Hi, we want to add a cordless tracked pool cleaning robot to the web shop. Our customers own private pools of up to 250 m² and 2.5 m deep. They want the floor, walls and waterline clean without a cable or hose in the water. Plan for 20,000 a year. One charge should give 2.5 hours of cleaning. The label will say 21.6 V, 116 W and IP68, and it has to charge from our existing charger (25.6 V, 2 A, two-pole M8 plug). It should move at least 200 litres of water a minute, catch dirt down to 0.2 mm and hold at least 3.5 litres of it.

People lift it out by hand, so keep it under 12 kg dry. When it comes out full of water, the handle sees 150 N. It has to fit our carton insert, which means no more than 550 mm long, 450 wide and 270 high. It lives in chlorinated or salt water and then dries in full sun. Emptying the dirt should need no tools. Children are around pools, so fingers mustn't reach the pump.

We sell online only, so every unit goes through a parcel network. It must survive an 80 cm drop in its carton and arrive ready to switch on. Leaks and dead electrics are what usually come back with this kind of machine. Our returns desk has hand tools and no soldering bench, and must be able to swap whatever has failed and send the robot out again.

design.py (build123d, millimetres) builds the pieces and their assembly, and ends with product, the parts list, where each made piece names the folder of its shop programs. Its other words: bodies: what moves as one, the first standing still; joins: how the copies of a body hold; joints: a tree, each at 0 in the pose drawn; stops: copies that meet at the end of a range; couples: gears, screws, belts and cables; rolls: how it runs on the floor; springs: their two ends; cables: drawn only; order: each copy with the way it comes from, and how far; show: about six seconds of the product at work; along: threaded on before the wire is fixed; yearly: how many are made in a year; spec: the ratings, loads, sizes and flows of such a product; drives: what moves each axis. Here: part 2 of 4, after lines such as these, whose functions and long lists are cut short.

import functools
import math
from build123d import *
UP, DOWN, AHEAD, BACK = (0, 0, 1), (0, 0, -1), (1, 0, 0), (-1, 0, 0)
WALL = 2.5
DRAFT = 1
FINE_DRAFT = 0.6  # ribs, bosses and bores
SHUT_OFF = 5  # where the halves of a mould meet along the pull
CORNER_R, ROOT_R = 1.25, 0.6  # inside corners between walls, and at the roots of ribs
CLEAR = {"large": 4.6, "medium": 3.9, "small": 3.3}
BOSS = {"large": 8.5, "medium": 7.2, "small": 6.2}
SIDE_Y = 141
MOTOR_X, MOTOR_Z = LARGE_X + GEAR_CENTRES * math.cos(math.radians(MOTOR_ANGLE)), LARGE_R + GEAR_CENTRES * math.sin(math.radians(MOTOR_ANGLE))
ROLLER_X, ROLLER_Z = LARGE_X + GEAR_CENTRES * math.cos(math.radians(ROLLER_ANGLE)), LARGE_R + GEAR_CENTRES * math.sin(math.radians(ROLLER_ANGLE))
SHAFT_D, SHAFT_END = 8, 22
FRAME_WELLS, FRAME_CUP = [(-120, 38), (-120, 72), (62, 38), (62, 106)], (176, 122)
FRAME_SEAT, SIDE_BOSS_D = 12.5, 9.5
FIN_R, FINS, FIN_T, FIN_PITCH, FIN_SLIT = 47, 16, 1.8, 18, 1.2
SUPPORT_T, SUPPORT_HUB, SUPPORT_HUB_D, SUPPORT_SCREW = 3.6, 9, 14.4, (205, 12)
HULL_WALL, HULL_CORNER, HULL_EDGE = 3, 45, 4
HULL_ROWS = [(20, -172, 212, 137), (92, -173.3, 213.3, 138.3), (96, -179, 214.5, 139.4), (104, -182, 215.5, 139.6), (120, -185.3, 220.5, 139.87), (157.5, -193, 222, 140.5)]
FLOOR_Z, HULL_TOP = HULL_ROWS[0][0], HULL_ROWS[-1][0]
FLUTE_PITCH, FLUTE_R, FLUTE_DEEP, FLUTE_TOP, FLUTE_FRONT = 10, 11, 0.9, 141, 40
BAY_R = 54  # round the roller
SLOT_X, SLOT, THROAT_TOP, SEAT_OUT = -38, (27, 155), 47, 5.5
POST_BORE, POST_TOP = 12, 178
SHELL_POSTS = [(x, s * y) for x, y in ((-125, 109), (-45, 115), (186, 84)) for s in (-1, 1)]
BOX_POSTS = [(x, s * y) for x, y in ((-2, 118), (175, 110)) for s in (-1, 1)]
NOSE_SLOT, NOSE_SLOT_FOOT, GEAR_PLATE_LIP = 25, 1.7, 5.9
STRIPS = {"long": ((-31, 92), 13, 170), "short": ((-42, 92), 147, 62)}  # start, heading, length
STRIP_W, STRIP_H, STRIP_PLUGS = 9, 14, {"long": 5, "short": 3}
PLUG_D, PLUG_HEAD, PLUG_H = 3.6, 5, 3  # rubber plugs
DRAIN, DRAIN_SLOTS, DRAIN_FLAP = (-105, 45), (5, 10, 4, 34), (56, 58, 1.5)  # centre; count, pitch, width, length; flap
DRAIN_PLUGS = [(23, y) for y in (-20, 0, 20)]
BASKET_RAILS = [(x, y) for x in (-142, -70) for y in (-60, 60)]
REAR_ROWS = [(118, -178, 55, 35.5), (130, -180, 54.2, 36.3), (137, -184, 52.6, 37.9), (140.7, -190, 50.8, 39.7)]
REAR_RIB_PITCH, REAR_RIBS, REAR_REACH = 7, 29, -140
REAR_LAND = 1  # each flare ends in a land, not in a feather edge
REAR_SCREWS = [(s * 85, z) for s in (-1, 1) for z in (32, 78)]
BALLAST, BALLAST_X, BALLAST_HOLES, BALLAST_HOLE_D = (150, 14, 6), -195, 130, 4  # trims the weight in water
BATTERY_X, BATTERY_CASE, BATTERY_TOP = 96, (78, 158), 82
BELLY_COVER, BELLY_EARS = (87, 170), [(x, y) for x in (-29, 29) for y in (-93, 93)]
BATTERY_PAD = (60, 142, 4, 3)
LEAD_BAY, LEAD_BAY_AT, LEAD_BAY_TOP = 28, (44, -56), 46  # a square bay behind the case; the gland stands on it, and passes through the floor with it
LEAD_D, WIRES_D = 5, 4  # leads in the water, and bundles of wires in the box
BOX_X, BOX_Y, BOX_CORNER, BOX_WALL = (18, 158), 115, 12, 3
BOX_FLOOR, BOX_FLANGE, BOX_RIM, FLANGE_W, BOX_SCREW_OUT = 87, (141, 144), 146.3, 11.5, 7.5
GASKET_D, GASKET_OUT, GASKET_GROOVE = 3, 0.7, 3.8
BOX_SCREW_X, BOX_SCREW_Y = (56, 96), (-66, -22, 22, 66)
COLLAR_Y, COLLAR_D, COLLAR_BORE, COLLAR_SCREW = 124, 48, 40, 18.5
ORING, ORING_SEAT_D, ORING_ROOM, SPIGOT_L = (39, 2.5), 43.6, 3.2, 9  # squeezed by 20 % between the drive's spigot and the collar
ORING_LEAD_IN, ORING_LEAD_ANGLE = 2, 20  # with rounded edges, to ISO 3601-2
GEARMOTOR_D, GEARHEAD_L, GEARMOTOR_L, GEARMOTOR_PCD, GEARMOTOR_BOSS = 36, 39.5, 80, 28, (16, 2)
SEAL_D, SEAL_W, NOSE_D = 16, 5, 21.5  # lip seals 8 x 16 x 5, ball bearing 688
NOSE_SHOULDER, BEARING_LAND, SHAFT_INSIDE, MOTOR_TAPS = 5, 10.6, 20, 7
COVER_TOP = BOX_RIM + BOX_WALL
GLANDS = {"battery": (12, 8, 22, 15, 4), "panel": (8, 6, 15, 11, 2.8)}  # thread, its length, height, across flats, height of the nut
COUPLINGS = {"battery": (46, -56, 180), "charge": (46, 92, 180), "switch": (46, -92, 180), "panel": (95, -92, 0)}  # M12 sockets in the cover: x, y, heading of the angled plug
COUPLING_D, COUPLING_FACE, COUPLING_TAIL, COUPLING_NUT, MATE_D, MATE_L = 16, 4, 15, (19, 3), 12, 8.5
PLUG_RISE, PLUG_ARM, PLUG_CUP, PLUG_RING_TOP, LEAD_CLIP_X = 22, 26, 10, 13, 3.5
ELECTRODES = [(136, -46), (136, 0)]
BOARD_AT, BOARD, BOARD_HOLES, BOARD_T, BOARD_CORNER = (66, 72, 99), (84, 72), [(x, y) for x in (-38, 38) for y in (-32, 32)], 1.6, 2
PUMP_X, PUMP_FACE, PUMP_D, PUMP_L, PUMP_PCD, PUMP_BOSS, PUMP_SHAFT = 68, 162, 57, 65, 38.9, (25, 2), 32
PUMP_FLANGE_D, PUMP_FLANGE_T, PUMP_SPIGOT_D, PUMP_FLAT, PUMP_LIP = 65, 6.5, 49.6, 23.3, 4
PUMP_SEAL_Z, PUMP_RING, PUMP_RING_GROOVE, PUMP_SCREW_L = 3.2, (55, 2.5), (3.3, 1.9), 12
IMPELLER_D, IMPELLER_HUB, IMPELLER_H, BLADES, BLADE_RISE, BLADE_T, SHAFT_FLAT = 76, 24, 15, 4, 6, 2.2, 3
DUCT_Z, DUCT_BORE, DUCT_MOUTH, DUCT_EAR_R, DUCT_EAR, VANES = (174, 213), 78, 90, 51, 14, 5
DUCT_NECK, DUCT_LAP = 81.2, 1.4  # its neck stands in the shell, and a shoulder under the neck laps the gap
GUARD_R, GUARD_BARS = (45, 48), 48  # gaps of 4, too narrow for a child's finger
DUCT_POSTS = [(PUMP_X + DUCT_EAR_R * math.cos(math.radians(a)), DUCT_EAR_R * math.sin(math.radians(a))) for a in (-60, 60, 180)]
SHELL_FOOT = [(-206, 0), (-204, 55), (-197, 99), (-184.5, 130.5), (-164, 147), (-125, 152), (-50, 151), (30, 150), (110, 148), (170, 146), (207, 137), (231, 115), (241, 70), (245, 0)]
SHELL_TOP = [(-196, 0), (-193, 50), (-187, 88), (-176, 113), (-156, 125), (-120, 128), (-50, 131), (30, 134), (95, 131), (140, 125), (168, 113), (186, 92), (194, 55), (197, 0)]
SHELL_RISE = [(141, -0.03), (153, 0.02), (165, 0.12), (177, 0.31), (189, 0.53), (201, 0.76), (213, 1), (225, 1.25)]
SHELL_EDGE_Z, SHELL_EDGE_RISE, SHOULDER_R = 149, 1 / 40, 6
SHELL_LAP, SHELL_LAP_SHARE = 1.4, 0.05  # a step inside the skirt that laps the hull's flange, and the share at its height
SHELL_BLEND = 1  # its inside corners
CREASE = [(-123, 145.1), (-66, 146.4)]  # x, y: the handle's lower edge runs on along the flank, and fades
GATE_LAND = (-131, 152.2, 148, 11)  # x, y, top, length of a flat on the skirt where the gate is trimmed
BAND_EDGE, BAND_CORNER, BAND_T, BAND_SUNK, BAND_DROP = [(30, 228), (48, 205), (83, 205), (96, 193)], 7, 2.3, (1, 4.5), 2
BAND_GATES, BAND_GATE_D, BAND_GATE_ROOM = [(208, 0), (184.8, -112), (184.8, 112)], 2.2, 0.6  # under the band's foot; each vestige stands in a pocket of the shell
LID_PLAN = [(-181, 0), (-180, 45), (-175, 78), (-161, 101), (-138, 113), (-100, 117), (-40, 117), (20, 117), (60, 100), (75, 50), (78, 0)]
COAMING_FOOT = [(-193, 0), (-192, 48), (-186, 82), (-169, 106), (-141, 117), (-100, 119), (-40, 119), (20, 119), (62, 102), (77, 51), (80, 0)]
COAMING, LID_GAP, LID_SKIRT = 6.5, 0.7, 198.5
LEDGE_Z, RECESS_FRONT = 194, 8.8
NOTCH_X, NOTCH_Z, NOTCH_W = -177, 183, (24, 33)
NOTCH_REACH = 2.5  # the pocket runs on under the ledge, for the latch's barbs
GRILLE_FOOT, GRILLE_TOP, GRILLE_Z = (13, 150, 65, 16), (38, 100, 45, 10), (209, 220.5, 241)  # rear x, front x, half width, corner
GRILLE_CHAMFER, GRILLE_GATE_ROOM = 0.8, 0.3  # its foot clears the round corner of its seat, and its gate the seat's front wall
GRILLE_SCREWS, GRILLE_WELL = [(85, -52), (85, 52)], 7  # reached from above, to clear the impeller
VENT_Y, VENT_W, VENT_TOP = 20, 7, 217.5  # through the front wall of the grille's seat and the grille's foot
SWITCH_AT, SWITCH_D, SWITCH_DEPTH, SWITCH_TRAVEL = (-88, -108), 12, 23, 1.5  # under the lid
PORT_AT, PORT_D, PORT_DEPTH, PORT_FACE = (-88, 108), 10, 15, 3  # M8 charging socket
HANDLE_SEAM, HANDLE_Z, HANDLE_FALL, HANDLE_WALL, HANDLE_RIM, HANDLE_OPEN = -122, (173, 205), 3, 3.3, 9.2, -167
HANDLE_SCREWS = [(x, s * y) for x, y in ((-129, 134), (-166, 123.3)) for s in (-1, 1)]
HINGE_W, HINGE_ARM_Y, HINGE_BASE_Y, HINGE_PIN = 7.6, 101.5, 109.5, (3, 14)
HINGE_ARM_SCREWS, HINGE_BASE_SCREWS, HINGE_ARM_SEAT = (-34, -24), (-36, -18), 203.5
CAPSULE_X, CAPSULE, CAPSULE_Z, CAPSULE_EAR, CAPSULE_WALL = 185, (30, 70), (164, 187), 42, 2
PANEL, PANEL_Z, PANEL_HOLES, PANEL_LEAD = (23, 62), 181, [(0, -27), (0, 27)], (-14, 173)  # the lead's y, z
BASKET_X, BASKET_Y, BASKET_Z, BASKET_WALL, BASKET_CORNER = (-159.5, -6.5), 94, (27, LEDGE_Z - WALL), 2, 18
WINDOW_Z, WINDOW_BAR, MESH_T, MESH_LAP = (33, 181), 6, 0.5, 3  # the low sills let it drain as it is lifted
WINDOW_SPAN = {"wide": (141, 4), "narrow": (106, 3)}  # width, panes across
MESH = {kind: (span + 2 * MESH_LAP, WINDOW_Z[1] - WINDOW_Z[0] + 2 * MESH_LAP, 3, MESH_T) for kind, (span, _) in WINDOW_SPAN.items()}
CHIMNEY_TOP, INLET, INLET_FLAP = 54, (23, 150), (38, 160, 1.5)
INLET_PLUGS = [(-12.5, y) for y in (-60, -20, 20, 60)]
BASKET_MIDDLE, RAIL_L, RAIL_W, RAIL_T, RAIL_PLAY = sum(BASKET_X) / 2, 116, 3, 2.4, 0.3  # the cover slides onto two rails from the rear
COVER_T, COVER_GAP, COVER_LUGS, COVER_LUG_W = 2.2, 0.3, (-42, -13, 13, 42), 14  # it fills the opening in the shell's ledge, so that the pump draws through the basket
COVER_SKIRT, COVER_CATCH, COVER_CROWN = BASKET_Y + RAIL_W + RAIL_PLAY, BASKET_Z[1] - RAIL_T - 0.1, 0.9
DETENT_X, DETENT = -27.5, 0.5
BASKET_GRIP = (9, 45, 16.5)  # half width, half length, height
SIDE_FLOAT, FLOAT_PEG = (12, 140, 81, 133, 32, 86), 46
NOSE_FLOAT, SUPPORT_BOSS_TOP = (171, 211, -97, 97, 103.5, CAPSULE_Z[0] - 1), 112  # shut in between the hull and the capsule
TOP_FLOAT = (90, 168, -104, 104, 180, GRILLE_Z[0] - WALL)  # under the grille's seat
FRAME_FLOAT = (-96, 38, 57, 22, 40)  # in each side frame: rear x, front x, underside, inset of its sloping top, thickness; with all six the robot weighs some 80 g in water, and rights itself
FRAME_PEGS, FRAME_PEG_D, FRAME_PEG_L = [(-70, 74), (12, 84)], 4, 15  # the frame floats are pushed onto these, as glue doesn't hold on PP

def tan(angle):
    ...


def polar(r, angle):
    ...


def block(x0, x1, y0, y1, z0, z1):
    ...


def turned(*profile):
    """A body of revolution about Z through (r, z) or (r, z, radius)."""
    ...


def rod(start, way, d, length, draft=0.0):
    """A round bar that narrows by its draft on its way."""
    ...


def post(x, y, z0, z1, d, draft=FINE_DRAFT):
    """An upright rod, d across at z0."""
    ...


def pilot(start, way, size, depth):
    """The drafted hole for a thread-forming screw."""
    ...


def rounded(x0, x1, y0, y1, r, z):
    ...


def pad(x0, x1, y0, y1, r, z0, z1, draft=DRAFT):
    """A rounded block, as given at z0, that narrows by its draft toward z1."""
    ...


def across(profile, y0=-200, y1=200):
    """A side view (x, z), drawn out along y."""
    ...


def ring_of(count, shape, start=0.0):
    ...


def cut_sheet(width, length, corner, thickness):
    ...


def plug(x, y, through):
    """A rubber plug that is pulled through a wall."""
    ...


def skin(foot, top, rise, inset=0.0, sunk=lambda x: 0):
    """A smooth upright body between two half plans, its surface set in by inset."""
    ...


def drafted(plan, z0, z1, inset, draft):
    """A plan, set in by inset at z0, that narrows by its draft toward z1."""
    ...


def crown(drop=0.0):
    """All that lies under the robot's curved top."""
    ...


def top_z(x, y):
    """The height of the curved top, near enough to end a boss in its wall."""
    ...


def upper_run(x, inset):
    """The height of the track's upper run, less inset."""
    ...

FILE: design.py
def make_roller_support():
    x, reach, bore, hub = SUPPORT_SCREW[0] - ROLLER_X, SUPPORT_SCREW[1] + 5, SHAFT_D / 2 + 0.1, SUPPORT_HUB_D / 2
    with BuildPart() as support:
        with BuildSketch():  # blade, whose heel takes a knock into the wall of the bay
            Circle(BAY_R - 0.15)
            Polygon((0, 1 - hub), (hub - 1, 0), (x + 4, BAY_R), (-BAY_R, BAY_R), (-BAY_R, 12), align=None, mode=Mode.INTERSECT)
            with Locations(polar(32, 128)):
                Circle(13, mode=Mode.SUBTRACT)
        extrude(amount=SUPPORT_T / 2, both=True)
        add([post(0, 0, 0, s * SUPPORT_HUB, 2 * hub) for s in (-1, 1)])
        foot = [[(x + a * (4.8 - s), y, z) for a, y in ((-1, BAY_R - WALL - 0.1 + s), (1, BAY_R - WALL - 0.1 + s), (1, BAY_R), (-1, BAY_R))] for z, s in ((-reach, 0.2), (0, 0), (reach, 0.2))]
        add(Solid.make_loft([Wire.make_polygon(corners) for corners in foot], ruled=True))
        add(turned((0, -SUPPORT_HUB), (bore + 0.6, -SUPPORT_HUB), (bore, 1.5 - SUPPORT_HUB), (bore, SUPPORT_HUB - 1.5), (bore + 0.6, SUPPORT_HUB), (0, SUPPORT_HUB)), mode=Mode.SUBTRACT)
        add([rod((x, BAY_R, s * SUPPORT_SCREW[1]), (0, -1, 0), CLEAR["small"], WALL + 0.2) for s in (-1, 1)], mode=Mode.SUBTRACT)
    return support.part


# Hull


def hull_body(inset, above=0.0):
    """The tub as a solid, without the roller's bay."""
    lifts = (inset, max(inset, 0), 0.7 * inset, 0.2 * inset, 0.2 * inset, above)
    tub = Solid.make_loft([rounded(x0 + inset, x1 - inset, inset - w, w - inset, HULL_CORNER - inset, z + lift) for (z, x0, x1, w), lift in zip(HULL_ROWS, lifts)], ruled=True)
    return tub.fillet(HULL_EDGE - inset, tub.faces().sort_by(Axis.Z)[0].edges()) if 0 <= inset < HULL_EDGE - 1.5 else tub


def roller_bay(inset):
    r = BAY_R + inset
    rear, roof, start = ROLLER_X - r, ROLLER_Z + r, Vector(ROLLER_X, -200, ROLLER_Z)
    arc = Edge.make_three_point_arc(*(start + Vector(r * math.cos(math.radians(a)), 0, r * math.sin(math.radians(a))) for a in (178, 135, 90)))
    corners = [arc @ 1, (300, -200, roof), (300, -200, 0), (rear - ROLLER_Z * tan(2), -200, 0), arc @ 0]
    return Solid.extrude(Face(Wire([arc, *Wire.make_polygon(corners, close=False).edges()])), (0, 400, 0))


def hull_hollows(inset, foot):
    """What rises from the underside: the suction throat, two finger recesses and the hollow posts."""
    grow = lambda z: (z - foot) * tan(DRAFT)
    half_x, half_y = SLOT[0] / 2 + inset, SLOT[1] / 2 + inset
    parts = [pad(SLOT_X - half_x, SLOT_X + half_x, -half_y, half_y, 2 + inset, foot, THROAT_TOP + (0 if inset else 1))]
    for s in (-1, 1):
        y = BATTERY_CASE[1] / 2 + 6
        parts.append(post(BATTERY_X, s * y, foot, FLOOR_Z + 9 + inset, 38 + 2 * inset, 15) & pad(0, 2 * BATTERY_X, *sorted((s * (y - 1 - inset), s * 2 * y)), 0, foot, THROAT_TOP))
    for places, top in ((SHELL_POSTS, POST_TOP - WALL), (BOX_POSTS, BOX_FLANGE[0] - 17)):
        parts += [post(x, y, foot, top + inset, POST_BORE + 2 * inset + 2 * grow(top + inset), DRAFT) for x, y in places]
    return parts


def flutes():
    """Upright scallops in the wall, from the middle of the rear round to each side."""
    def at(row, k):
        z, x0, _, w = row
        flat, turn = round((w - HULL_CORNER) / FLUTE_PITCH), round(HULL_CORNER * math.pi / 2 / FLUTE_PITCH)
        reach, angle = HULL_CORNER + FLUTE_R - FLUTE_DEEP, 180 - 90 * min(max((k - flat) / turn, 0), 1)
        x, y = polar(reach, angle)
        return Vector(x0 + HULL_CORNER + x + max(k - flat - turn, 0) * FLUTE_PITCH + (k > flat + turn) * (HULL_ROWS[3][1] - x0), min(k / flat, 1) * (w - HULL_CORNER) + y, z)
    cutters, k = [], 0.5
    while (low := at(HULL_ROWS[3], k)).X < FLUTE_FRONT:
        way = (at(HULL_ROWS[-1], k) - low).normalized()
        start = low - way * (HULL_ROWS[3][0] - HULL_ROWS[1][0] - 1)
        cutters += [rod((start.X, s * start.Y, start.Z), (way.X, s * way.Y, way.Z), 2 * FLUTE_R, (FLUTE_TOP - start.Z) / way.Z) for s in (-1, 1)]
        k += 1
    return cutters


def strip_place(kind, side):
    (x, y), heading, _ = STRIPS[kind]
    return Location((x, side * y, FLOOR_Z), (0, 0, side * heading))


def strip_plugs(kind):
    length, count = STRIPS[kind][2], STRIP_PLUGS[kind]
    return [8 + k * (length - 16) / (count - 1) for k in range(count)]


def hull_room():
    """The inside of the hull, with its corners rounded."""
    tub, bay, hollows = hull_body(HULL_WALL, 1), roller_bay(HULL_WALL), hull_hollows(WALL, FLOOR_Z)
    room = tub.cut(bay)
    room = room.fillet(HULL_WALL / 2, new_edges(tub, bay, combined=room) + room.faces().sort_by(Axis.Z)[0].edges())
    rest = room.cut(*hollows)
    return rest.fillet(HULL_WALL / 2, [edge for edge in new_edges(room, *hollows, combined=rest) if edge.center().Z < MOTOR_Z])


def make_hull():
    floor, roof, flange = FLOOR_Z + HULL_WALL, ROLLER_Z + BAY_R, HULL_TOP - WALL
    side_bosses = [(x, s, z) for x, z in (*FRAME_WELLS, FRAME_CUP) for s in (-1, 1)]
    supports = [(SUPPORT_SCREW[0], s * SUPPORT_SCREW[1]) for s in (-1, 1)]
    ears = [(BATTERY_X + x, y) for x, y in BELLY_EARS]
    with BuildPart() as hull:
        add(hull_body(0))
        add(flutes(), mode=Mode.SUBTRACT)
        add(skin(SHELL_FOOT, SHELL_TOP, SHELL_RISE, WALL + 0.4) & block(-300, 300, -200, 200, flange, HULL_TOP))  # flange that the shell's skirt goes round
        fillet(hull.edges(Select.NEW).group_by(Axis.Z)[0], CORNER_R)
        fillet(hull.edges().filter_by_position(Axis.Z, HULL_ROWS[1][0] - 0.1, HULL_ROWS[1][0] + 0.1), CORNER_R)  # where the wall steps out
        add([rod((x, s * (SIDE_Y + FRAME_SEAT), z), (0, -s, 0), SIDE_BOSS_D, FRAME_SEAT + 5, -FINE_DRAFT) for x, s, z in side_bosses])
        fillet(hull.edges(Select.NEW), CORNER_R)
        add(roller_bay(0), mode=Mode.SUBTRACT)
        add(hull_room(), mode=Mode.SUBTRACT)
        add([post(x, y, HULL_TOP - 1, POST_TOP, POST_BORE + 2 * WALL + 2 * (POST_TOP - HULL_TOP + 1) * tan(DRAFT) + 0.1, DRAFT) for x, y in SHELL_POSTS]
            + [post(x, y, BOX_FLANGE[0], BOX_FLANGE[0] - 16, BOSS["large"], -FINE_DRAFT) for x, y in BOX_POSTS])
        add([post(x, y, floor - 1, FLOAT_PEG, BOSS["medium"] + 0.4) for x, y in ears]
            + [post(x, y, roof + 1, SUPPORT_BOSS_TOP, BOSS["small"] + 0.4) for x, y in supports]
            + [pad(x - 1, x + 1, y - 20, y + 20, 0, floor - 1, BASKET_Z[0]) for x, y in BASKET_RAILS])
        fillet(hull.edges(Select.NEW), ROOT_R)
        a, b = (side / 2 + SEAT_OUT for side in SLOT)  # the basket's floor seats on this collar, so that no dirt passes under it
        add(pad(SLOT_X - a - 2, SLOT_X + a + 2, -b - 2, b + 2, 8, floor - 1, BASKET_Z[0]).cut(pad(SLOT_X - a, SLOT_X + a, -b, b, 6, floor - 1, BASKET_Z[0], -DRAFT)))
        fillet(hull.edges(Select.NEW), ROOT_R)
        add(hull_hollows(0, FLOOR_Z), mode=Mode.SUBTRACT)
        count, pitch, width, length = DRAIN_SLOTS
        through = [pad(BATTERY_X - BATTERY_CASE[0] / 2 - 1, BATTERY_X + BATTERY_CASE[0] / 2 + 1, -BATTERY_CASE[1] / 2 - 1, BATTERY_CASE[1] / 2 + 1, 5, FLOOR_Z, floor + 1, 0),
                   lead_bay(-1, 0, HULL_WALL + 1, 0).moved(Location((BATTERY_X, 0, FLOOR_Z)))]
        through += [block(DRAIN[0] - 5 - length / 2, DRAIN[0] - 5 + length / 2, y - width / 2, y + width / 2, FLOOR_Z, floor) for s in (-1, 1) for y in (s * DRAIN[1] + (k - (count - 1) / 2) * pitch for k in range(count))]
        through += [post(DRAIN[0] + x, s * DRAIN[1] + y, FLOOR_Z, floor, PLUG_D, 0) for x, y in DRAIN_PLUGS for s in (-1, 1)]
        through += [post(x, 0, 0, HULL_WALL, PLUG_D, 0).moved(strip_place(kind, s)) for kind in STRIPS for x in strip_plugs(kind) for s in (-1, 1)]
        through += [post(x, y, POST_TOP - WALL, POST_TOP, CLEAR["large"], 0) for x, y in SHELL_POSTS]
        through += [rod((HULL_ROWS[1][1] - 1, y, z), (1, 0, 0), CLEAR["medium"], 2 * HULL_WALL) for y, z in REAR_SCREWS]
        through += [across([(MOTOR_X + s * (NOSE_SLOT / 2 + more), z) for s, more, z in ((-1, 0, MOTOR_Z + NOSE_SLOT_FOOT), (1, 0, MOTOR_Z + NOSE_SLOT_FOOT), (1, 1, HULL_TOP), (-1, 1, HULL_TOP))]),
                    rod((MOTOR_X, -200, MOTOR_Z), (0, 1, 0), NOSE_D + 1, 400)]  # the drives' noses drop in here
        pilots = [pilot((x, s * (SIDE_Y + FRAME_SEAT), z), (0, -s, 0), "large", 14.5) for x, s, z in side_bosses]
        pilots += [pilot((x, y, BOX_FLANGE[0]), DOWN, "large", 14.5) for x, y in BOX_POSTS]
        pilots += [pilot((x, y, FLOOR_Z), UP, "medium", FLOAT_PEG - 2 - FLOOR_Z) for x, y in ears] + [pilot((x, y, roof), UP, "small", SUPPORT_BOSS_TOP - 2 - roof) for x, y in supports]
        add(through + pilots, mode=Mode.SUBTRACT)
    return hull.part


def make_gear_plate():
    """Closes the slot over a drive's nose, so that all water comes through the basket."""
    foot, top, bore, gap = NOSE_SLOT_FOOT + 0.3, HULL_TOP - MOTOR_Z, NOSE_D / 2 + 0.2, NOSE_D / 2 - 0.7
    half = lambda y: NOSE_SLOT / 2 - 0.2 + (y - foot) / (top - foot)
    with BuildPart() as plate:
        with BuildSketch():  # flange, whose legs snap round the nose
            Polygon((-bore - 4, -9), (-bore - 0.3, -9), (-gap, -6.5), (-gap, 0), (gap, 0), (gap, -6.5), (bore + 0.3, -9), (bore + 4, -9), (bore + 5.5, top), (-bore - 5.5, top), align=None)
            Polygon((4 - bore, 16), (bore - 4, 16), (bore - 4, top - 4), (4 - bore, top - 4), align=None, mode=Mode.SUBTRACT)
        extrude(amount=-2)
        with BuildSketch():  # tongue in the slot
            Polygon((-half(foot), foot), (half(foot), foot), (half(top), top), (-half(top), top), align=None)
        extrude(amount=HULL_WALL - 0.3)
        add(pad(-half(top - WALL), half(top - WALL), top - WALL, top - 0.1, 0, 1, GEAR_PLATE_LIP))  # fills the gap in the hull's flange
        add(pad(-1, 1, 20, top - 6, 0, 1, BOX_Y + FLANGE_W + 0.1 - hull_side_y(MOTOR_Z)))  # backs onto the motor box
        Hole(bore)
    return plate.part


def rear_body(inset, more=0.0):
    """The rear cylinder as a solid, still without its ribs: a D section that flares into the side frames."""
    sections, (end, *mouth) = [], REAR_ROWS[-1]
    for y, x, z, r in REAR_ROWS[:-1] + [(end - REAR_LAND * (1 - inset / WALL), *mouth), (end + more, *mouth)]:
        low, tip, high = (Vector(x + a, y, z + b) for a, b in (polar(r - inset, angle) for angle in (268, 180, 92)))
        rise = (REAR_REACH + more - x) * tan(DRAFT)
        sections.append(Wire([Edge.make_three_point_arc(low, tip, high), *Wire.make_polygon([high, (REAR_REACH + more, y, high.Z + rise), (REAR_REACH + more, y, low.Z - rise), low], close=False).edges()]))
    flare = Solid.make_loft(sections, ruled=True)
    return Solid.extrude(Face(sections[0]), (0, -2 * REAR_ROWS[0][0], 0)).fuse(flare, flare.mirror(Plane.XZ))


def rear_cutaway():
    """The hull's own room, and the open underside of the corners."""
    return hull_body(-0.3).fuse(block(HULL_ROWS[0][1] - 0.4, 0, -200, 200, -100, REAR_ROWS[0][2] + 20))


def hull_rear_x(z):
    (z0, x0, *_), (z1, x1, *_) = HULL_ROWS[:2]
    return x0 + (x1 - x0) * (z - z0) / (z1 - z0)


def hull_side_y(z):
    """The inner face of the hull's upper side wall."""
    (z0, _, _, w0), (z1, _, _, w1) = HULL_ROWS[-2:]
    return w0 + (w1 - w0) * (z - z0 - 1) / (z1 - z0) - HULL_WALL


def make_rear_cylinder():
    _, x, z, r = REAR_ROWS[0]
    with BuildPart() as cylinder:
        add(rear_body(0))
        add(rear_body(WALL, 1), mode=Mode.SUBTRACT)
        add(rear_cutaway(), mode=Mode.SUBTRACT)
        groove = Solid.revolve(Face(Wire.make_polygon([(r + 0.5, -1.8, 0), (r - 0.5, -0.5, 0), (r - 0.5, 0.5, 0), (r + 0.5, 1.8, 0)])), 178, Axis.Y).rotate(Axis.Y, 91)
        add([groove.moved(Location((x, (k - (REAR_RIBS - 1) / 2) * REAR_RIB_PITCH, z))) for k in range(REAR_RIBS)], mode=Mode.SUBTRACT)
        bosses = [(hull_rear_x(h) + 0.1, y, h) for y, h in REAR_SCREWS] + [(BALLAST_X, s * BALLAST_HOLES / 2, z) for s in (-1, 1)]
        inside = rear_body(1.2).cut(hull_body(0))
        add([rod(at, (-1, 0, 0), BOSS["medium"], r + 15, -FINE_DRAFT) & inside for at in bosses])
        add([pilot(at, BACK, "medium", at[0] - x + math.sqrt((r - 3) ** 2 - (abs(at[2] - z) + 1.4) ** 2)) for at in bosses], mode=Mode.SUBTRACT)
    return cylinder.part


def make_ballast():
    with BuildPart() as bar:
        Box(*BALLAST, align=(Align.CENTER, Align.CENTER, Align.MIN))
        with GridLocations(BALLAST_HOLES, 0, 2, 1):
            Hole(BALLAST_HOLE_D / 2)
    return bar.part


def guide_strip(kind):
    length = STRIPS[kind][2]
    with BuildPart() as strip:
        with BuildSketch(Plane.YZ):
            Polygon((-STRIP_W / 2, 0), (-STRIP_W / 2, -2), (-1.2, -2), (-0.7, -STRIP_H), (0.7, -STRIP_H), (1.2, -2), (STRIP_W / 2, -2), (STRIP_W / 2, 0), align=None)
        extrude(amount=length)
        add([plug(x, 0, HULL_WALL) for x in strip_plugs(kind)])
        add([block(x - 0.6, x + 0.6, -2, 2, -STRIP_H, -5) for x in range(FIN_PITCH, length - 8, FIN_PITCH)], mode=Mode.SUBTRACT)
    return strip.part


def make_long_strip():
    return guide_strip("long")


def make_short_strip():
    return guide_strip("short")


def flap(size, plugs, through):
    with BuildPart() as sheet:
        with BuildSketch():
            RectangleRounded(size[0], size[1], 3)
        extrude(amount=-size[2])
        add([plug(x, y, through) for x, y in plugs])
    return sheet.part


def make_drain_flap():
    return flap(DRAIN_FLAP, DRAIN_PLUGS, HULL_WALL)


def make_side_float():
    x0, x1, y0, y1, z0, z1 = SIDE_FLOAT
    with BuildPart() as foam:
        add(pad((x0 - x1) / 2, (x1 - x0) / 2, (y0 - y1) / 2, (y1 - y0) / 2, 6, 0, z1 - z0))
        add([post(BATTERY_X + x - (x0 + x1) / 2, y - math.copysign((y0 + y1) / 2, y), 0, FLOAT_PEG - z0 + 1, BOSS["medium"] - 0.2, DRAFT) for x, y in BELLY_EARS], mode=Mode.SUBTRACT)  # pushed onto two bosses
    return foam.part


def make_nose_float():
    x0, x1, y0, y1, z0, z1 = NOSE_FLOAT
    with BuildPart() as foam:
        add(pad(x0, x1, y0, y1, 8, z0, z1))
        add([post(x, y, z0, z1, POST_BORE + 2 * WALL + 2 * (POST_TOP - z0) * tan(DRAFT) - 0.5, DRAFT) for x, y in SHELL_POSTS if x > x0], mode=Mode.SUBTRACT)  # pushed over two posts
        add([post(SUPPORT_SCREW[0], s * SUPPORT_SCREW[1], z0, SUPPORT_BOSS_TOP + 1, BOSS["small"] + 1.4, DRAFT) for s in (-1, 1)], mode=Mode.SUBTRACT)
    return foam.part


def make_top_float():
    x0, x1, y0, y1, z0, z1 = TOP_FLOAT
    with BuildPart() as foam:
        add(pad(x0 - PUMP_X, x1 - PUMP_X, y0, y1, 12, 0, z1 - z0))
        add(post(0, 0, 0, z1 - z0, DUCT_MOUTH - 1, -DRAFT), mode=Mode.SUBTRACT)  # clears the duct
    return foam.part


def make_frame_float():
    """Cut from sheet, so that one shape serves both sides."""
    x0, x1, low, inset, thick = FRAME_FLOAT
    with BuildPart() as foam:
        with BuildSketch():
            Polygon((x0, low), (x1, low), (x1, upper_run(x1, inset)), (x0, upper_run(x0, inset)), align=None)
            with Locations(*FRAME_PEGS):
                Circle(FRAME_PEG_D / 2 - 0.3, mode=Mode.SUBTRACT)  # grips the peg
        extrude(amount=thick)
    return foam.part


# Battery


def lead_bay(inset, foot, top, draft=FINE_DRAFT):
    """The bay for the lead, in the battery case's own place."""
    x, y, half = LEAD_BAY_AT[0] - BATTERY_X, LEAD_BAY_AT[1], LEAD_BAY / 2 - inset
    return pad(x - half, x + LEAD_BAY, y - half, y + half, 5 - inset, foot, top, draft)


def battery_body(inset):
    x, y = BATTERY_CASE[0] / 2 - inset, BATTERY_CASE[1] / 2 - inset
    parts = pad(-x, x, -y, y, 5 - inset, 0, BATTERY_TOP - FLOOR_Z - inset, FINE_DRAFT), lead_bay(inset, 0, LEAD_BAY_TOP - FLOOR_Z - inset)
    case, bay = (part.fillet(CORNER_R + WALL - inset, part.edges().group_by(Axis.Z)[-1]) for part in parts)
    body = case.fuse(bay)
    return body.fillet(CORNER_R + inset, [edge for edge in new_edges(case, bay, combined=body) if edge.center().Z > 1])


def make_battery_case():
    with BuildPart() as case:
        add(battery_body(0))
        add(battery_body(WALL), mode=Mode.SUBTRACT)
        add(post(LEAD_BAY_AT[0] - BATTERY_X, LEAD_BAY_AT[1], 0, LEAD_BAY_TOP - FLOOR_Z, GLANDS["battery"][0] + 0.2, 0), mode=Mode.SUBTRACT)  # gland M12
    return case.part


def make_belly_cover():
    with BuildPart() as cover:
        with BuildSketch():
            RectangleRounded(*BELLY_COVER, 7)
            with Locations(*[(x, y - math.copysign(5, y)) for x, y in BELLY_EARS]):
                SlotOverall(22, 12, rotation=90)
        extrude(amount=-WALL)
        add(lead_bay(-4, 0, -WALL, 0))
        with BuildSketch():  # tongue that locates the case for welding
            RectangleRounded(BATTERY_CASE[0] - 2 * WALL - 0.3, BATTERY_CASE[1] - 2 * WALL - 0.3, 2.3)
            RectangleRounded(BATTERY_CASE[0] - 2 * WALL - 3.3, BATTERY_CASE[1] - 2 * WALL - 3.3, 1, mode=Mode.SUBTRACT)
        extrude(amount=1.5)
        with Locations(*BELLY_EARS):
            Hole(CLEAR["medium"] / 2)
    return cover.part


def make_battery_pad():
    return cut_sheet(*BATTERY_PAD)


# Sealed motor box and pump


def box_plan(out, z0, z1, draft=0.0):
    """The box's outline at its rim, widened by out."""
    return pad(BOX_X[0] - out, BOX_X[1] + out, -BOX_Y - out, BOX_Y + out, BOX_CORNER + out, z0, z1, draft)


def box_body(inset, top):
    return box_plan(-inset + (top - BOX_FLANGE[0]) * tan(DRAFT), top, BOX_FLOOR + inset, DRAFT)


CORNER_OUT = (BOX_CORNER + BOX_SCREW_OUT) * math.sqrt(0.5) - BOX_CORNER
BOX_SCREWS = ([(x, y) for x in (BOX_X[0] - BOX_SCREW_OUT, BOX_X[1] + BOX_SCREW_OUT) for y in BOX_SCREW_Y] + [(x, s * (BOX_Y + BOX_SCREW_OUT)) for x in BOX_SCREW_X for s in (-1, 1)]
              + [(x, s * (BOX_Y + CORNER_OUT)) for x in (BOX_X[0] - CORNER_OUT, BOX_X[1] + CORNER_OUT) for s in (-1, 1)])
COLLAR_SCREWS = [(a * COLLAR_SCREW, b * COLLAR_SCREW) for a in (-1, 1) for b in (-1, 1)]


def make_motor_box():
    (z0, z1), floor, groove = BOX_FLANGE, BOX_FLOOR + BOX_WALL, GASKET_GROOVE / 2
    feet = [(BOARD_AT[0] + x, BOARD_AT[1] + y) for x, y in BOARD_HOLES]
    ends = [((MOTOR_X, s * COLLAR_Y, MOTOR_Z), (0, -s, 0)) for s in (-1, 1)]
    bolts = [((MOTOR_X + x, s * COLLAR_Y, MOTOR_Z + z), (0, -s, 0)) for s in (-1, 1) for x, z in COLLAR_SCREWS]
    with BuildPart() as box:
        add(box_body(0, z0))
        with BuildSketch(Plane.XY.offset(z0)):  # flange, with four ears for the hull's posts
            add(Face(rounded(BOX_X[0] - FLANGE_W, BOX_X[1] + FLANGE_W, -BOX_Y - FLANGE_W, BOX_Y + FLANGE_W, BOX_CORNER + FLANGE_W, 0)))
            with Locations(*[(x + math.copysign(9, PUMP_X - x), y - math.copysign(4, y)) for x, y in BOX_POSTS]):
                RectangleRounded(30, 20, 6)
        extrude(amount=z1 - z0)
        add(box_plan(GASKET_OUT + groove + 1.7, z1, BOX_RIM))
        add(box_plan(GASKET_OUT + groove, z1, BOX_RIM).cut(box_plan(GASKET_OUT - groove, z1, BOX_RIM)), mode=Mode.SUBTRACT)  # gasket groove
        add([post(x, y, z1, BOX_RIM, BOSS["medium"], 0) for x, y in BOX_SCREWS] + [post(x, y, z0, z0 - 7.5, BOSS["medium"]) for x, y in BOX_SCREWS])
        add([rod(*end, COLLAR_D - 0.2, 16, -FINE_DRAFT) for end in ends] + [rod(*bolt, BOSS["small"], 16, -FINE_DRAFT) for bolt in bolts])
        add(box_body(BOX_WALL, BOX_RIM + 1), mode=Mode.SUBTRACT)
        ribs = [pad(BOX_X[0] + 2, BOX_X[1] - 2, y - 1.1, y + 1.1, 0, floor - 1, floor + 5) for y in (-88, -56, -20, 20, 56, 88)]  # against 3 m of water
        ribs += [pad(x - 1.1, x + 1.1, 2 - BOX_Y, BOX_Y - 2, 0, floor - 1, floor + 4.5) for x in (50, 88)]
        add(ribs + [post(x, y, floor - 1, BOARD_AT[2], BOSS["small"] + 0.2) for x, y in feet])
        seat, mouth, deep = ORING_SEAT_D / 2, ORING_SEAT_D / 2 + ORING_LEAD_IN * tan(ORING_LEAD_ANGLE), ORING_LEAD_IN + ORING_ROOM
        gland = turned((0, -1), (mouth + 1, -1), (mouth + 1, 0), (mouth, 0, 0.3), (seat, ORING_LEAD_IN, 1), (seat, deep), (0, deep))
        holes = [rod(*end, COLLAR_BORE, 17) for end in ends] + [gland.moved(Location(Plane(at, z_dir=way))) for at, way in ends]
        holes += [pilot(*bolt, "small", 8.5) for bolt in bolts] + [pilot((x, y, BOARD_AT[2]), DOWN, "small", 9) for x, y in feet]
        holes += [pilot((x, y, BOX_RIM), DOWN, "medium", 11) for x, y in BOX_SCREWS] + [post(x, y, z0, z1, CLEAR["large"], 0) for x, y in BOX_POSTS]
        add(holes, mode=Mode.SUBTRACT)
    return box.part


def make_box_gasket():
    with BuildPart() as gasket:
        with BuildLine() as path:
            add(rounded(BOX_X[0] - GASKET_OUT, BOX_X[1] + GASKET_OUT, -BOX_Y - GASKET_OUT, BOX_Y + GASKET_OUT, BOX_CORNER + GASKET_OUT, 0))
        with BuildSketch(Plane((BOX_X[0] - GASKET_OUT, 0, 0), z_dir=(0, 1, 0))):
            Circle(GASKET_D / 2)
        sweep(path=path.wire())
    return gasket.part

def dome(inset):
    """The cover's dome over the pump motor."""
    return post(PUMP_X, 0, PUMP_FACE + PUMP_LIP * (1 - inset / BOX_WALL), BOX_RIM - inset, PUMP_FLANGE_D - 2 * inset, -2 * DRAFT)


def pump_spigot(play, z0, z1):
    """The pump flange's spigot; its flat keeps it from turning in the cover."""
    return post(0, 0, z0, z1, PUMP_SPIGOT_D + 2 * play, 0) & block(-PUMP_D, PUMP_FLAT + play, -PUMP_D, PUMP_D, z0, z1)


PUMP_SCREWS = [polar(PUMP_PCD / 2, 45 + 90 * k) for k in range(4)]


def make_box_cover():
    top, seat, ring, (width, depth), clip = COVER_TOP, PUMP_FACE + PUMP_LIP, sum(PUMP_RING), PUMP_RING_GROOVE, COUPLINGS["battery"][1]
    with BuildPart() as cover:
        add(box_plan(FLANGE_W, BOX_RIM, top))
        add(box_plan(-BOX_WALL - 0.2, BOX_RIM, BOX_RIM - 2.5).cut(box_plan(-BOX_WALL - 2.2, BOX_RIM, BOX_RIM - 2.5)))  # locating lip
        ribs = [pad(BOX_X[0] - 1, BOX_X[1] + 1, y - 1.1, y + 1.1, 0, top - 1, top + 8) for y in (-69, -24, 24, 69)]
        ribs += [pad(x - 1.1, x + 1.1, -BOX_Y - 1, BOX_Y + 1, 0, top - 1, top + 7) for x in (76, 114)]
        add([dome(0), *ribs, *[post(x, y, DUCT_Z[0], top - 1, BOSS["small"], -FINE_DRAFT) for x, y in DUCT_POSTS]])
        bars = ring_of(GUARD_BARS, pad(*GUARD_R, -0.9, 0.9, 0, DUCT_Z[0] - 0.3, top - 1, -FINE_DRAFT), 180)  # keep fingers out of the duct's mouth
        add([bar.moved(Location((PUMP_X, 0))) for k, bar in enumerate(bars) if k % (GUARD_BARS // len(DUCT_POSTS))])
        add(dome(BOX_WALL), mode=Mode.SUBTRACT)
        with Locations((PUMP_X, 0)):
            add(pump_spigot(0.2, PUMP_FACE - 1, seat), mode=Mode.SUBTRACT)
            add(post(0, 0, seat - depth, seat, ring + width, 0).cut(post(0, 0, seat - depth, seat, ring - width, 0)), mode=Mode.SUBTRACT)  # O-ring groove
        add(pad(LEAD_CLIP_X - 4, BOX_X[0], clip - 6, clip + 6, 1.5, BOX_RIM, top, 0))  # the battery's lead is pressed into this keyhole
        holes = [post(LEAD_CLIP_X, clip, BOX_RIM, top, LEAD_D + 0.2, 0), block(LEAD_CLIP_X - 5, LEAD_CLIP_X, clip - 0.42 * LEAD_D, clip + 0.42 * LEAD_D, BOX_RIM, top)]
        holes += [post(x, y, BOX_RIM, top, d, 0) for places, d in ((BOX_SCREWS, CLEAR["medium"]), (COUPLINGS.values(), COUPLING_D + 0.2), (ELECTRODES, 3.2)) for x, y, *_ in places]  # sockets M16
        holes += [pilot((x, y, DUCT_Z[0]), DOWN, "small", 20) for x, y in DUCT_POSTS]
        add(holes, mode=Mode.SUBTRACT)
    return cover.part


PUMP_PILOT, PUMP_SEAT_END, PUMP_LAND = (PUMP_BOSS[0] + 0.1, PUMP_BOSS[1] + 0.2), PUMP_SEAL_Z + 2 * SEAL_W, PUMP_SPIGOT_D + 3


def make_pump_flange():
    rim, land, boss, bore, lip, (pilot_d, pilot_z) = PUMP_FLANGE_D / 2, PUMP_LAND / 2, NOSE_D / 2, SEAL_D / 2, SHAFT_D / 2 + 1, PUMP_PILOT
    relief, top = PUMP_LIP + 0.5, PUMP_SEAT_END + 1.5
    with BuildPart() as flange:
        with BuildSketch(Plane.XZ):
            Polygon((0, relief), (land, relief), (land, PUMP_LIP), (rim, PUMP_LIP), (rim, PUMP_FLANGE_T - 0.7), (rim - 3, PUMP_FLANGE_T), (boss + 1, PUMP_FLANGE_T), (boss, PUMP_FLANGE_T + 1), (boss, top - 0.5), (boss - 0.5, top), (0, top), align=None)
        revolve(axis=Axis.Z)
        add(pump_spigot(0, 0, relief))
        with BuildSketch(Plane.XZ):  # pilot for the motor, and the seat of two seals
            Polygon((0, 0), (pilot_d / 2, 0), (pilot_d / 2, pilot_z), (bore + 0.5, pilot_z), (bore, PUMP_SEAL_Z), (bore, PUMP_SEAT_END), (lip, PUMP_SEAT_END), (lip, top), (0, top), align=None)
        revolve(axis=Axis.Z, mode=Mode.SUBTRACT)
        with Locations(*PUMP_SCREWS):
            Hole(4.3 / 2)
    return flange.part


MOTOR_SCREWS = [polar(GEARMOTOR_PCD / 2, 90 * k) for k in range(4)]
NOSE_END = NOSE_SHOULDER + 3 * SEAL_W + 0.7


def make_drive_flange():
    bore, spigot, shoulder, cup, half = SEAL_D / 2, COLLAR_BORE / 2 - 0.2, ORING_SEAT_D / 2 - 0.3, GEARMOTOR_D / 2 + 0.15, COLLAR_SCREW + 5
    with BuildPart() as flange:
        with BuildSketch():
            RectangleRounded(2 * half, 2 * half, 5)
        extrude(amount=BOX_WALL)
        add(post(0, 0, NOSE_END, BOX_WALL, NOSE_D - 0.2, -FINE_DRAFT))
        add(turned((cup, 0), (cup + 0.1, -SPIGOT_L), (spigot - 0.6, -SPIGOT_L), (spigot, 2 - SPIGOT_L), (spigot, 0)))  # centres the gearhead, and carries the O-ring
        add(turned((spigot, 0), (spigot, -ORING_LEAD_IN), (shoulder, -ORING_LEAD_IN), (shoulder + 0.1, 0)))  # pushes the greased ring past the collar's lead-in
        add(turned((0, 0), (bore + 0.05, 0), (bore + 0.05, GEARMOTOR_BOSS[1] + 0.2), (bore - 2, GEARMOTOR_BOSS[1] + 0.2), (bore - 2, NOSE_SHOULDER), (bore, NOSE_SHOULDER),
                   (bore, NOSE_END - 0.6), (bore + 0.5, NOSE_END), (0, NOSE_END)), mode=Mode.SUBTRACT)
        add([post(x, y, 0, BOX_WALL, CLEAR["small"], 0) for x, y in MOTOR_SCREWS + COLLAR_SCREWS], mode=Mode.SUBTRACT)
    return flange.part


def blade(over, under, more=0.0, flare=0.0):
    """One twisted blade, between the given heights over and under its middle surface. It is wider by more, and widens downward by the angle flare."""
    sections, s = [], (over + under) * tan(flare)
    for r, chord in ((IMPELLER_HUB / 2 - 4, 6 + more), (IMPELLER_D / 2 + 1, 15 + more)):
        ends = [(-chord, IMPELLER_H / 2 + BLADE_RISE / 2), (chord, IMPELLER_H / 2 - BLADE_RISE / 2)]
        corners = [(y, z + over) for y, z in ends] + [(y + math.copysign(s, y), z - under) for y, z in ends[::-1]]
        sections.append(Wire.make_polygon([(r + (IMPELLER_H / 2 - z) * tan(flare), y, z) for y, z in corners]))
    return Solid.make_loft(sections, ruled=True)


def make_impeller():
    hub, top, play = IMPELLER_HUB / 2, IMPELLER_H + WALL, 0.01 + IMPELLER_H * tan(FINE_DRAFT)
    with BuildPart() as impeller:
        add(ring_of(BLADES, blade(BLADE_T / 2, BLADE_T / 2)))
        Cylinder(IMPELLER_D / 2, 2 * top, mode=Mode.INTERSECT)
        add(turned((0, 0), (hub, 0), (hub - 0.2, IMPELLER_H - 1), (hub - 3.5, top), (0, top)))
        add(turned((SHAFT_D / 2 + 2.2, 0), (hub - 2.4, 0), (hub - 2.8, IMPELLER_H - 1), (SHAFT_D / 2 + 2.5, IMPELLER_H - 1)), mode=Mode.SUBTRACT)
        with BuildSketch():  # socket for the shaft and its flat
            Circle(SHAFT_D / 2 + play)
            with Locations((SHAFT_FLAT + play + SHAFT_D / 2, 0)):
                Rectangle(SHAFT_D, SHAFT_D, mode=Mode.SUBTRACT)
        extrude(amount=IMPELLER_H, taper=FINE_DRAFT, mode=Mode.SUBTRACT)
        Hole(2.15)
    return impeller.part


def make_duct():
    height, bore, mouth = DUCT_Z[1] - DUCT_Z[0], DUCT_BORE / 2, DUCT_MOUTH / 2
    top, neck, shoulder = bore - 30 * tan(FINE_DRAFT), DUCT_NECK / 2, GRILLE_Z[0] - WALL - 0.2 - DUCT_Z[0]
    with BuildPart() as duct:
        with BuildSketch(Plane.XZ):
            Polygon((mouth, 0), (mouth + 1.5, 0), (mouth + 1.5, 1.5), (bore + 3.9, 5.5), (neck + DUCT_LAP + 0.3, 10), (neck + DUCT_LAP, shoulder), (neck, shoulder), (neck - 0.1, height - 1), (neck - 0.7, height), (top, height), (bore + 0.1, 9), (bore + 1.8, 3.5), align=None)
        revolve(axis=Axis.Z)
        with BuildSketch():
            with Locations(*[(x - PUMP_X, y) for x, y in DUCT_POSTS]):
                Circle(DUCT_EAR / 2)
            Circle(mouth + 0.3, mode=Mode.SUBTRACT)
        extrude(amount=WALL)
        add(ring_of(VANES, pad(5, top + 1, -1, 1, 0, height, height - 9)))  # guide vanes take the swirl out
        add(post(0, 0, height, height - 9, 13))
        add(post(0, 0, height - 9, height, 9), mode=Mode.SUBTRACT)
        add([post(x - PUMP_X, y, 0, WALL, CLEAR["small"], 0) for x, y in DUCT_POSTS], mode=Mode.SUBTRACT)
    return duct.part


def board(size, holes):
    with BuildPart() as laminate:
        with BuildSketch():
            RectangleRounded(*size, BOARD_CORNER)
            with Locations(*holes):
                Circle(1.6, mode=Mode.SUBTRACT)
        extrude(amount=BOARD_T)
    return laminate.part


def make_main_board():
    return board(BOARD, BOARD_HOLES)


def make_panel_board():
    return board(PANEL, PANEL_HOLES)


# Filter basket


def basket_body(inset, top=BASKET_Z[1]):
    out = (top - BASKET_Z[1]) * tan(DRAFT) - inset
    return pad(BASKET_X[0] - out, BASKET_X[1] + out, -BASKET_Y - out, BASKET_Y + out, BASKET_CORNER + out, top, BASKET_Z[0] + inset)


def chimney(inset):
    """The inlet that stands over the hull's throat."""
    x, y = SLOT[0] / 2 + WALL + 0.8 + inset, SLOT[1] / 2 + WALL + 0.8 + inset
    return pad(SLOT_X - x, SLOT_X + x, -y, y, 5 + inset, BASKET_Z[0] - 1, CHIMNEY_TOP - BASKET_WALL + inset)


def basket_walls():
    """The inner face of each wall at the middle of its windows, Z pointing into the basket."""
    z = sum(WINDOW_Z) / 2
    s, walls = BASKET_WALL + (BASKET_Z[1] - z) * tan(DRAFT), []
    for kind, at, (a, b) in (("wide", (BASKET_X[0] + s, 0), (1, 0)), ("wide", (BASKET_X[1] - s, 0), (-1, 0)), ("narrow", (BASKET_MIDDLE, s - BASKET_Y), (0, 1)), ("narrow", (BASKET_MIDDLE, BASKET_Y - s), (0, -1))):
        walls.append((kind, Location(Plane((*at, z), x_dir=(-b, a, 0), z_dir=(a, b, tan(DRAFT))))))
    return walls


def on_both_rails(plan, z0, z1):
    """A plan, given along the left rail and out from the basket's wall, as a prism on each side."""
    return [Solid.extrude(Face(Wire.make_polygon([(BASKET_MIDDLE + x, s * (BASKET_Y + y), z0) for x, y in plan])), (0, 0, z1 - z0)) for s in (-1, 1)]


def detent(play):
    """The pip on the cover's skirt, or with play its notch in the rail."""
    tip = RAIL_W - DETENT - play
    return on_both_rails([(DETENT_X + x, y) for x, y in ((-3.4 - play, tip + 1.5), (-0.4 - play, tip), (0.4 + play, tip), (3.4 + play, tip + 1.5))], BASKET_Z[1] - RAIL_T, BASKET_Z[1])


def make_basket():
    height, end = (WINDOW_Z[1] - WINDOW_Z[0] - WINDOW_BAR) / 2, RAIL_L / 2
    with BuildPart() as basket:
        add(basket_body(0))
        add(on_both_rails([(-end, -1), (6 - end, RAIL_W), (end - 6, RAIL_W), (end, -1)], BASKET_Z[1] - RAIL_T, BASKET_Z[1]))
        add(detent(0.1), mode=Mode.SUBTRACT)
        add(basket_body(BASKET_WALL, BASKET_Z[1] + 1).cut(chimney(BASKET_WALL)), mode=Mode.SUBTRACT)
        add(chimney(0), mode=Mode.SUBTRACT)
        holes = [block(SLOT_X + SLOT[0] / 2 + 2.5 - INLET[0], SLOT_X + SLOT[0] / 2 + 2.5, -INLET[1] / 2, INLET[1] / 2, CHIMNEY_TOP - 3, CHIMNEY_TOP)]
        holes += [post(SLOT_X + x, y, CHIMNEY_TOP - BASKET_WALL, CHIMNEY_TOP, PLUG_D, 0) for x, y in INLET_PLUGS]
        for kind, place in basket_walls():
            span, panes = WINDOW_SPAN[kind]
            pitch = (span + WINDOW_BAR) / panes
            holes += [pad(x, x + pitch - WINDOW_BAR, y, y + height, 3, 0.1, -BASKET_WALL - 0.2, -3).moved(place) for x in (k * pitch - span / 2 for k in range(panes)) for y in (WINDOW_BAR / 2, -WINDOW_BAR / 2 - height)]
        add(holes, mode=Mode.SUBTRACT)
    return basket.part


def make_wide_mesh():
    return cut_sheet(*MESH["wide"])


def make_narrow_mesh():
    return cut_sheet(*MESH["narrow"])


def make_inlet_flap():
    return flap(INLET_FLAP, INLET_PLUGS, BASKET_WALL)


def cover_plan(out, z0, z1):
    """The outline of the basket's cover, widened by out."""
    side = COVER_SKIRT + BASKET_WALL + out
    return pad(BASKET_X[0] - COVER_T - out, BASKET_X[1] + out, -side, side, BASKET_CORNER + out, z0, z1, 0)


def cover_windows():
    """The room of the steel that forms the cover's lugs; the basket's rails shut it."""
    half, sides = COVER_LUG_W / 2 + 0.2, [sorted((s * (BASKET_Y + 0.2), s * (COVER_SKIRT + 0.2))) for s in (-1, 1)]
    return [pad(BASKET_MIDDLE + x - half, BASKET_MIDDLE + x + half, *side, 0, BASKET_Z[1] + COVER_T + COVER_CROWN, COVER_CATCH, FINE_DRAFT) for x in COVER_LUGS for side in sides]


def make_basket_cover():
    rim, (width, length, height), reach = BASKET_Z[1], BASKET_GRIP, COVER_CROWN / tan(FINE_DRAFT)
    top, head, foot, end = rim + COVER_T, rim + height, COVER_CATCH - COVER_T, RAIL_L / 2 - 2
    roof = across([(BASKET_MIDDLE + x, z) for x, z in ((-reach, rim), (-reach, top), (0, top + COVER_CROWN), (reach, top), (reach, rim))])
    with BuildPart() as cover:
        with BuildSketch(Plane.YZ.offset(BASKET_MIDDLE)):  # the grip's web runs from rail to rail
            Polygon((1 - BASKET_Y, rim + 1), (BASKET_Y - 1, rim + 1), (BASKET_Y - 2, top + 2), (length, head - 1), (-length, head - 1), (2 - BASKET_Y, top + 2), align=None)
        extrude(amount=COVER_T, both=True)
        add(pad(BASKET_MIDDLE - 1.2, BASKET_MIDDLE + 1.2, -BASKET_Y, BASKET_Y, 0, rim, head, FINE_DRAFT), mode=Mode.INTERSECT)
        add(across([(BASKET_MIDDLE + x, head - z) for x, z in ((-width + 0.6, 0), (-width, 0.6), (-width, 2), (0, 2.6), (width, 2), (width, 0.6), (width - 0.6, 0))], -length, length))
        add(cover_plan(0, rim, head) & roof)
        add([pad(BASKET_MIDDLE - end, BASKET_MIDDLE + end, *sorted((s * COVER_SKIRT, s * (COVER_SKIRT + BASKET_WALL))), 0, rim, foot, FINE_DRAFT) for s in (-1, 1)])
        for x in COVER_LUGS:  # the lugs hook under the rails, and carry the basket
            add(on_both_rails([(x + a * COVER_LUG_W / 2, y) for a, y in ((-1, 0.4), (1, 0.4), (1, RAIL_W + 1), (-1, RAIL_W + 1))], foot, COVER_CATCH))
        add(detent(0))
        add(cover_windows(), mode=Mode.SUBTRACT)
        add(pad(BASKET_X[0] - COVER_T, BASKET_X[0], BASKET_CORNER - BASKET_Y, BASKET_Y - BASKET_CORNER, 0, rim, foot))  # stop
    return cover.part


# Shell, handle, lid and their fittings


def under_edge():
    """All that lies under the shell's lower edge."""
    return across([(x, SHELL_EDGE_Z + x * SHELL_EDGE_RISE) for x in (-300, 300)] + [(300, 0), (-300, 0)])


@functools.cache
def brow(inset):
    """The nose at the band's outer face: sunk a little at the sides, more in front."""
    return skin(SHELL_FOOT, SHELL_TOP, SHELL_RISE, inset, lambda x: BAND_SUNK[0] + (BAND_SUNK[1] - BAND_SUNK[0]) * min(max(x / 100 - 1, 0), 1))


def band_zone(grow):
    corners = [(x - 0.6 * grow, -200, z - grow) for x, z in BAND_EDGE]
    outline = Wire.make_polygon(corners + [(300, -200, corners[-1][2]), (300, -200, corners[0][2])])
    return Solid.extrude(Face(outline.fillet_2d(BAND_CORNER, outline.vertices().sort_by(Axis.X)[2:4])), (0, 400, 0))


@functools.cache
def coaming(inset):
    """The wall round the lid, inside the handle."""
    return skin(COAMING_FOOT, LID_PLAN, [(165, -0.25), (225, 1.62)], inset - COAMING)


def lid_recess(grow):
    front = across([(-300, 0), (RECESS_FRONT + grow - 220 * tan(FINE_DRAFT), 0), (RECESS_FRONT + grow + 20 * tan(FINE_DRAFT), 240), (-300, 240)])
    recess = (drafted(LID_PLAN, LEDGE_Z - grow, 230, -LID_GAP - grow, -FINE_DRAFT) & front).solid()
    recess = recess.fillet(CORNER_R + grow + 0.1, recess.faces().sort_by(Axis.X)[-1].edges().sort_by(Axis.Z)[1:3])
    return recess.fillet(CORNER_R + grow, recess.faces().sort_by(Axis.Z)[0].edges())


def grille_recess(grow):
    x0, x1, w, r = GRILLE_FOOT
    out = grow + 0.3
    recess = pad(x0 - out, x1 + out + GRILLE_GATE_ROOM, -w - out, w + out, r + out, GRILLE_Z[0] - grow, 230, -FINE_DRAFT)
    return recess.fillet(CORNER_R, recess.faces().sort_by(Axis.Z)[0].edges())


def latch_notch(grow):
    """The finger's pocket behind the latch. It opens out toward the rear."""
    ends = []
    for x, s in ((NOTCH_X + NOTCH_REACH + grow, grow), (NOTCH_X - 40, grow + 0.8)):
        ends.append(Wire.make_polygon([(x + lean, way * (w + s), z) for way, w, z, lean in ((-1, NOTCH_W[0], NOTCH_Z - s, 0), (1, NOTCH_W[0], NOTCH_Z - s, 0), (1, NOTCH_W[1] + 2, 210, 0.4), (-1, NOTCH_W[1] + 2, 210, 0.4))]))
    return Solid.make_loft(ends, ruled=True)


def shell_lap():
    """All that lies over the hull's flange and outside the step that laps it."""
    plan, z = [(a + (c - a) * SHELL_LAP_SHARE, b + (e - b) * SHELL_LAP_SHARE) for (a, b), (c, e) in zip(SHELL_FOOT, SHELL_TOP)], HULL_TOP + 0.1
    return block(-300, 300, -200, 200, z, LEDGE_Z).cut(drafted(plan, z - 1, LEDGE_Z + 1, WALL + SHELL_LAP, FINE_DRAFT))


def shell_body(inset, blend=0.0):
    """The shell as a solid, with the steps for band and handle and the recesses for lid, latch and grille. blend rounds the edges that they leave."""
    body = (skin(SHELL_FOOT, SHELL_TOP, SHELL_RISE, inset) & crown(inset)).solid()
    body = body.fillet(SHOULDER_R - inset, max(body.faces(), key=lambda f: f.center().Z).edges())
    seam = HANDLE_SEAM + inset
    zone, nose = band_zone(inset), brow(BAND_T + 0.1 + inset)
    band = zone.cut(nose).solid()
    handle = across([(seam, HANDLE_Z[0] - inset), (seam + 0.6, 220), (-300, 220), (-300, HANDLE_Z[0] - inset)]).cut(coaming(inset)).solid()
    if not inset:  # the roots of both steps, on the outside
        band = band.fillet(ROOT_R, [edge for edge in new_edges(zone, nose, combined=band) if edge.center().Z < SHELL_RISE[-1][0] - 1])
        handle = handle.fillet(ROOT_R, [edge for edge in handle.faces().sort_by(Axis.Z)[0].edges() if edge.geom_type != GeomType.LINE])
    steps = [([band], lambda p: True), ([lid_recess(inset), grille_recess(inset)], lambda p: abs(p.Z - top_z(p.X, p.Y) + inset) < 2), ([handle], lambda p: p.Z < HANDLE_Z[0])]
    for cutters, is_blended in steps:
        rest = body.cut(*cutters).solid()
        body = rest.fillet(blend, [edge for edge in new_edges(body, *cutters, combined=rest) if is_blended(edge.center())]) if blend else rest
    return body.cut(latch_notch(inset))


def light_window():
    return pad(CAPSULE_X + 3, CAPSULE_X + 12, -28, 28, 3, BAND_EDGE[-1][1] + 1, 225, -SHUT_OFF)


def air_vent():
    """Lets the air under the shell's top out through the grille."""
    front = GRILLE_FOOT[1]
    return pad(front - 2 * WALL, front + 2 * WALL, VENT_Y - VENT_W / 2, VENT_Y + VENT_W / 2, 0, GRILLE_Z[0] - WALL, VENT_TOP, SHUT_OFF)


def make_shell():
    ledge, (land_x, land_y, land_z, land) = LEDGE_Z - WALL, GATE_LAND
    hinge_screws = [(x, s * HINGE_BASE_Y) for x in HINGE_BASE_SCREWS for s in (-1, 1)]
    capsule_screws = [(CAPSULE_X, s * CAPSULE_EAR) for s in (-1, 1)]
    with BuildPart() as shell:
        add(shell_body(0))
        add(block(land_x - land / 2, land_x + land / 2, -land_y, land_y, SHELL_RISE[0][0], land_z))
        add(shell_body(WALL, SHELL_BLEND).cut(shell_lap()), mode=Mode.SUBTRACT)
        add(under_edge(), mode=Mode.SUBTRACT)
        add(block(NOTCH_X, NOTCH_X + NOTCH_REACH + 1, -NOTCH_W[1] + 2.5, NOTCH_W[1] - 2.5, ledge, LEDGE_Z))  # the latch catches under this
        (x0, _), (x1, y1) = CREASE
        add([Solid.extrude(Face(Wire.make_polygon([(x, s * y, HANDLE_Z[0]) for x, y in (*CREASE, (x1, y1 + 5), (x0, y1 + 5))])), (0, -s * 12 * tan(3 * DRAFT), 12)) for s in (-1, 1)], mode=Mode.SUBTRACT)
        nose = brow(BAND_T + 1.3)
        bosses = [post(x, y, POST_TOP, ledge + 1, BOSS["large"], -FINE_DRAFT) if x < 0 else post(x, y, POST_TOP, 212, BOSS["large"], -FINE_DRAFT) & nose for x, y in SHELL_POSTS]
        bosses += [post(x, y, CAPSULE_Z[1] + CAPSULE_WALL, 214, BOSS["small"], -FINE_DRAFT) & nose for x, y in capsule_screws]
        add(bosses + [post(x, y, ledge + 1, LEDGE_Z - 9, BOSS["small"] + 0.2) for x, y in hinge_screws] + [post(x, y, GRILLE_Z[0] - 1, GRILLE_Z[0] - 9.5, BOSS["small"] + 0.2) for x, y in GRILLE_SCREWS])
        add([pad(HINGE_BASE_SCREWS[0], RECESS_FRONT - 1, s * HINGE_BASE_Y - 1, s * HINGE_BASE_Y + 1, 0, ledge + 1, LEDGE_Z - 8.5) for s in (-1, 1)])  # ribs under the hinges
        holes = [cover_plan(COVER_GAP, ledge - 0.1, LEDGE_Z + 0.1), post(PUMP_X, 0, GRILLE_Z[0] - WALL - 0.1, GRILLE_Z[0], DUCT_NECK + 1, 0), light_window(), air_vent()]
        holes += [post(x, y, BAND_EDGE[-1][1] - BAND_GATE_ROOM, BAND_EDGE[-1][1] + 1, BAND_GATE_D + 0.9, -DRAFT) for x, y in BAND_GATES]
        holes += [post(*SWITCH_AT, ledge, LEDGE_Z, SWITCH_D + 0.2, 0), post(*PORT_AT, ledge, LEDGE_Z, PORT_D + 0.2, 0)]
        holes += [post(x, y, HANDLE_Z[0] - WALL, HANDLE_Z[0], CLEAR["large"], 0) for x, y in HANDLE_SCREWS] + [pilot((x, y, GRILLE_Z[0]), DOWN, "small", 7.7) for x, y in GRILLE_SCREWS]
        holes += [pilot((x, y, POST_TOP), UP, "large", 14.4 if x < 0 else 22) for x, y in SHELL_POSTS] + [pilot((x, y, LEDGE_Z), DOWN, "small", 7.2) for x, y in hinge_screws]
        holes += [pilot((x, y, CAPSULE_Z[1] + CAPSULE_WALL), UP, "small", 20) for x, y in capsule_screws]
        add(holes, mode=Mode.SUBTRACT)
    return shell.part


def make_band():
    with BuildPart() as band:
        add(brow(0))
        add(band_zone(-0.2), mode=Mode.INTERSECT)
        add(crown(BAND_DROP), mode=Mode.INTERSECT)
        add(brow(BAND_T), mode=Mode.SUBTRACT)
    return band.part
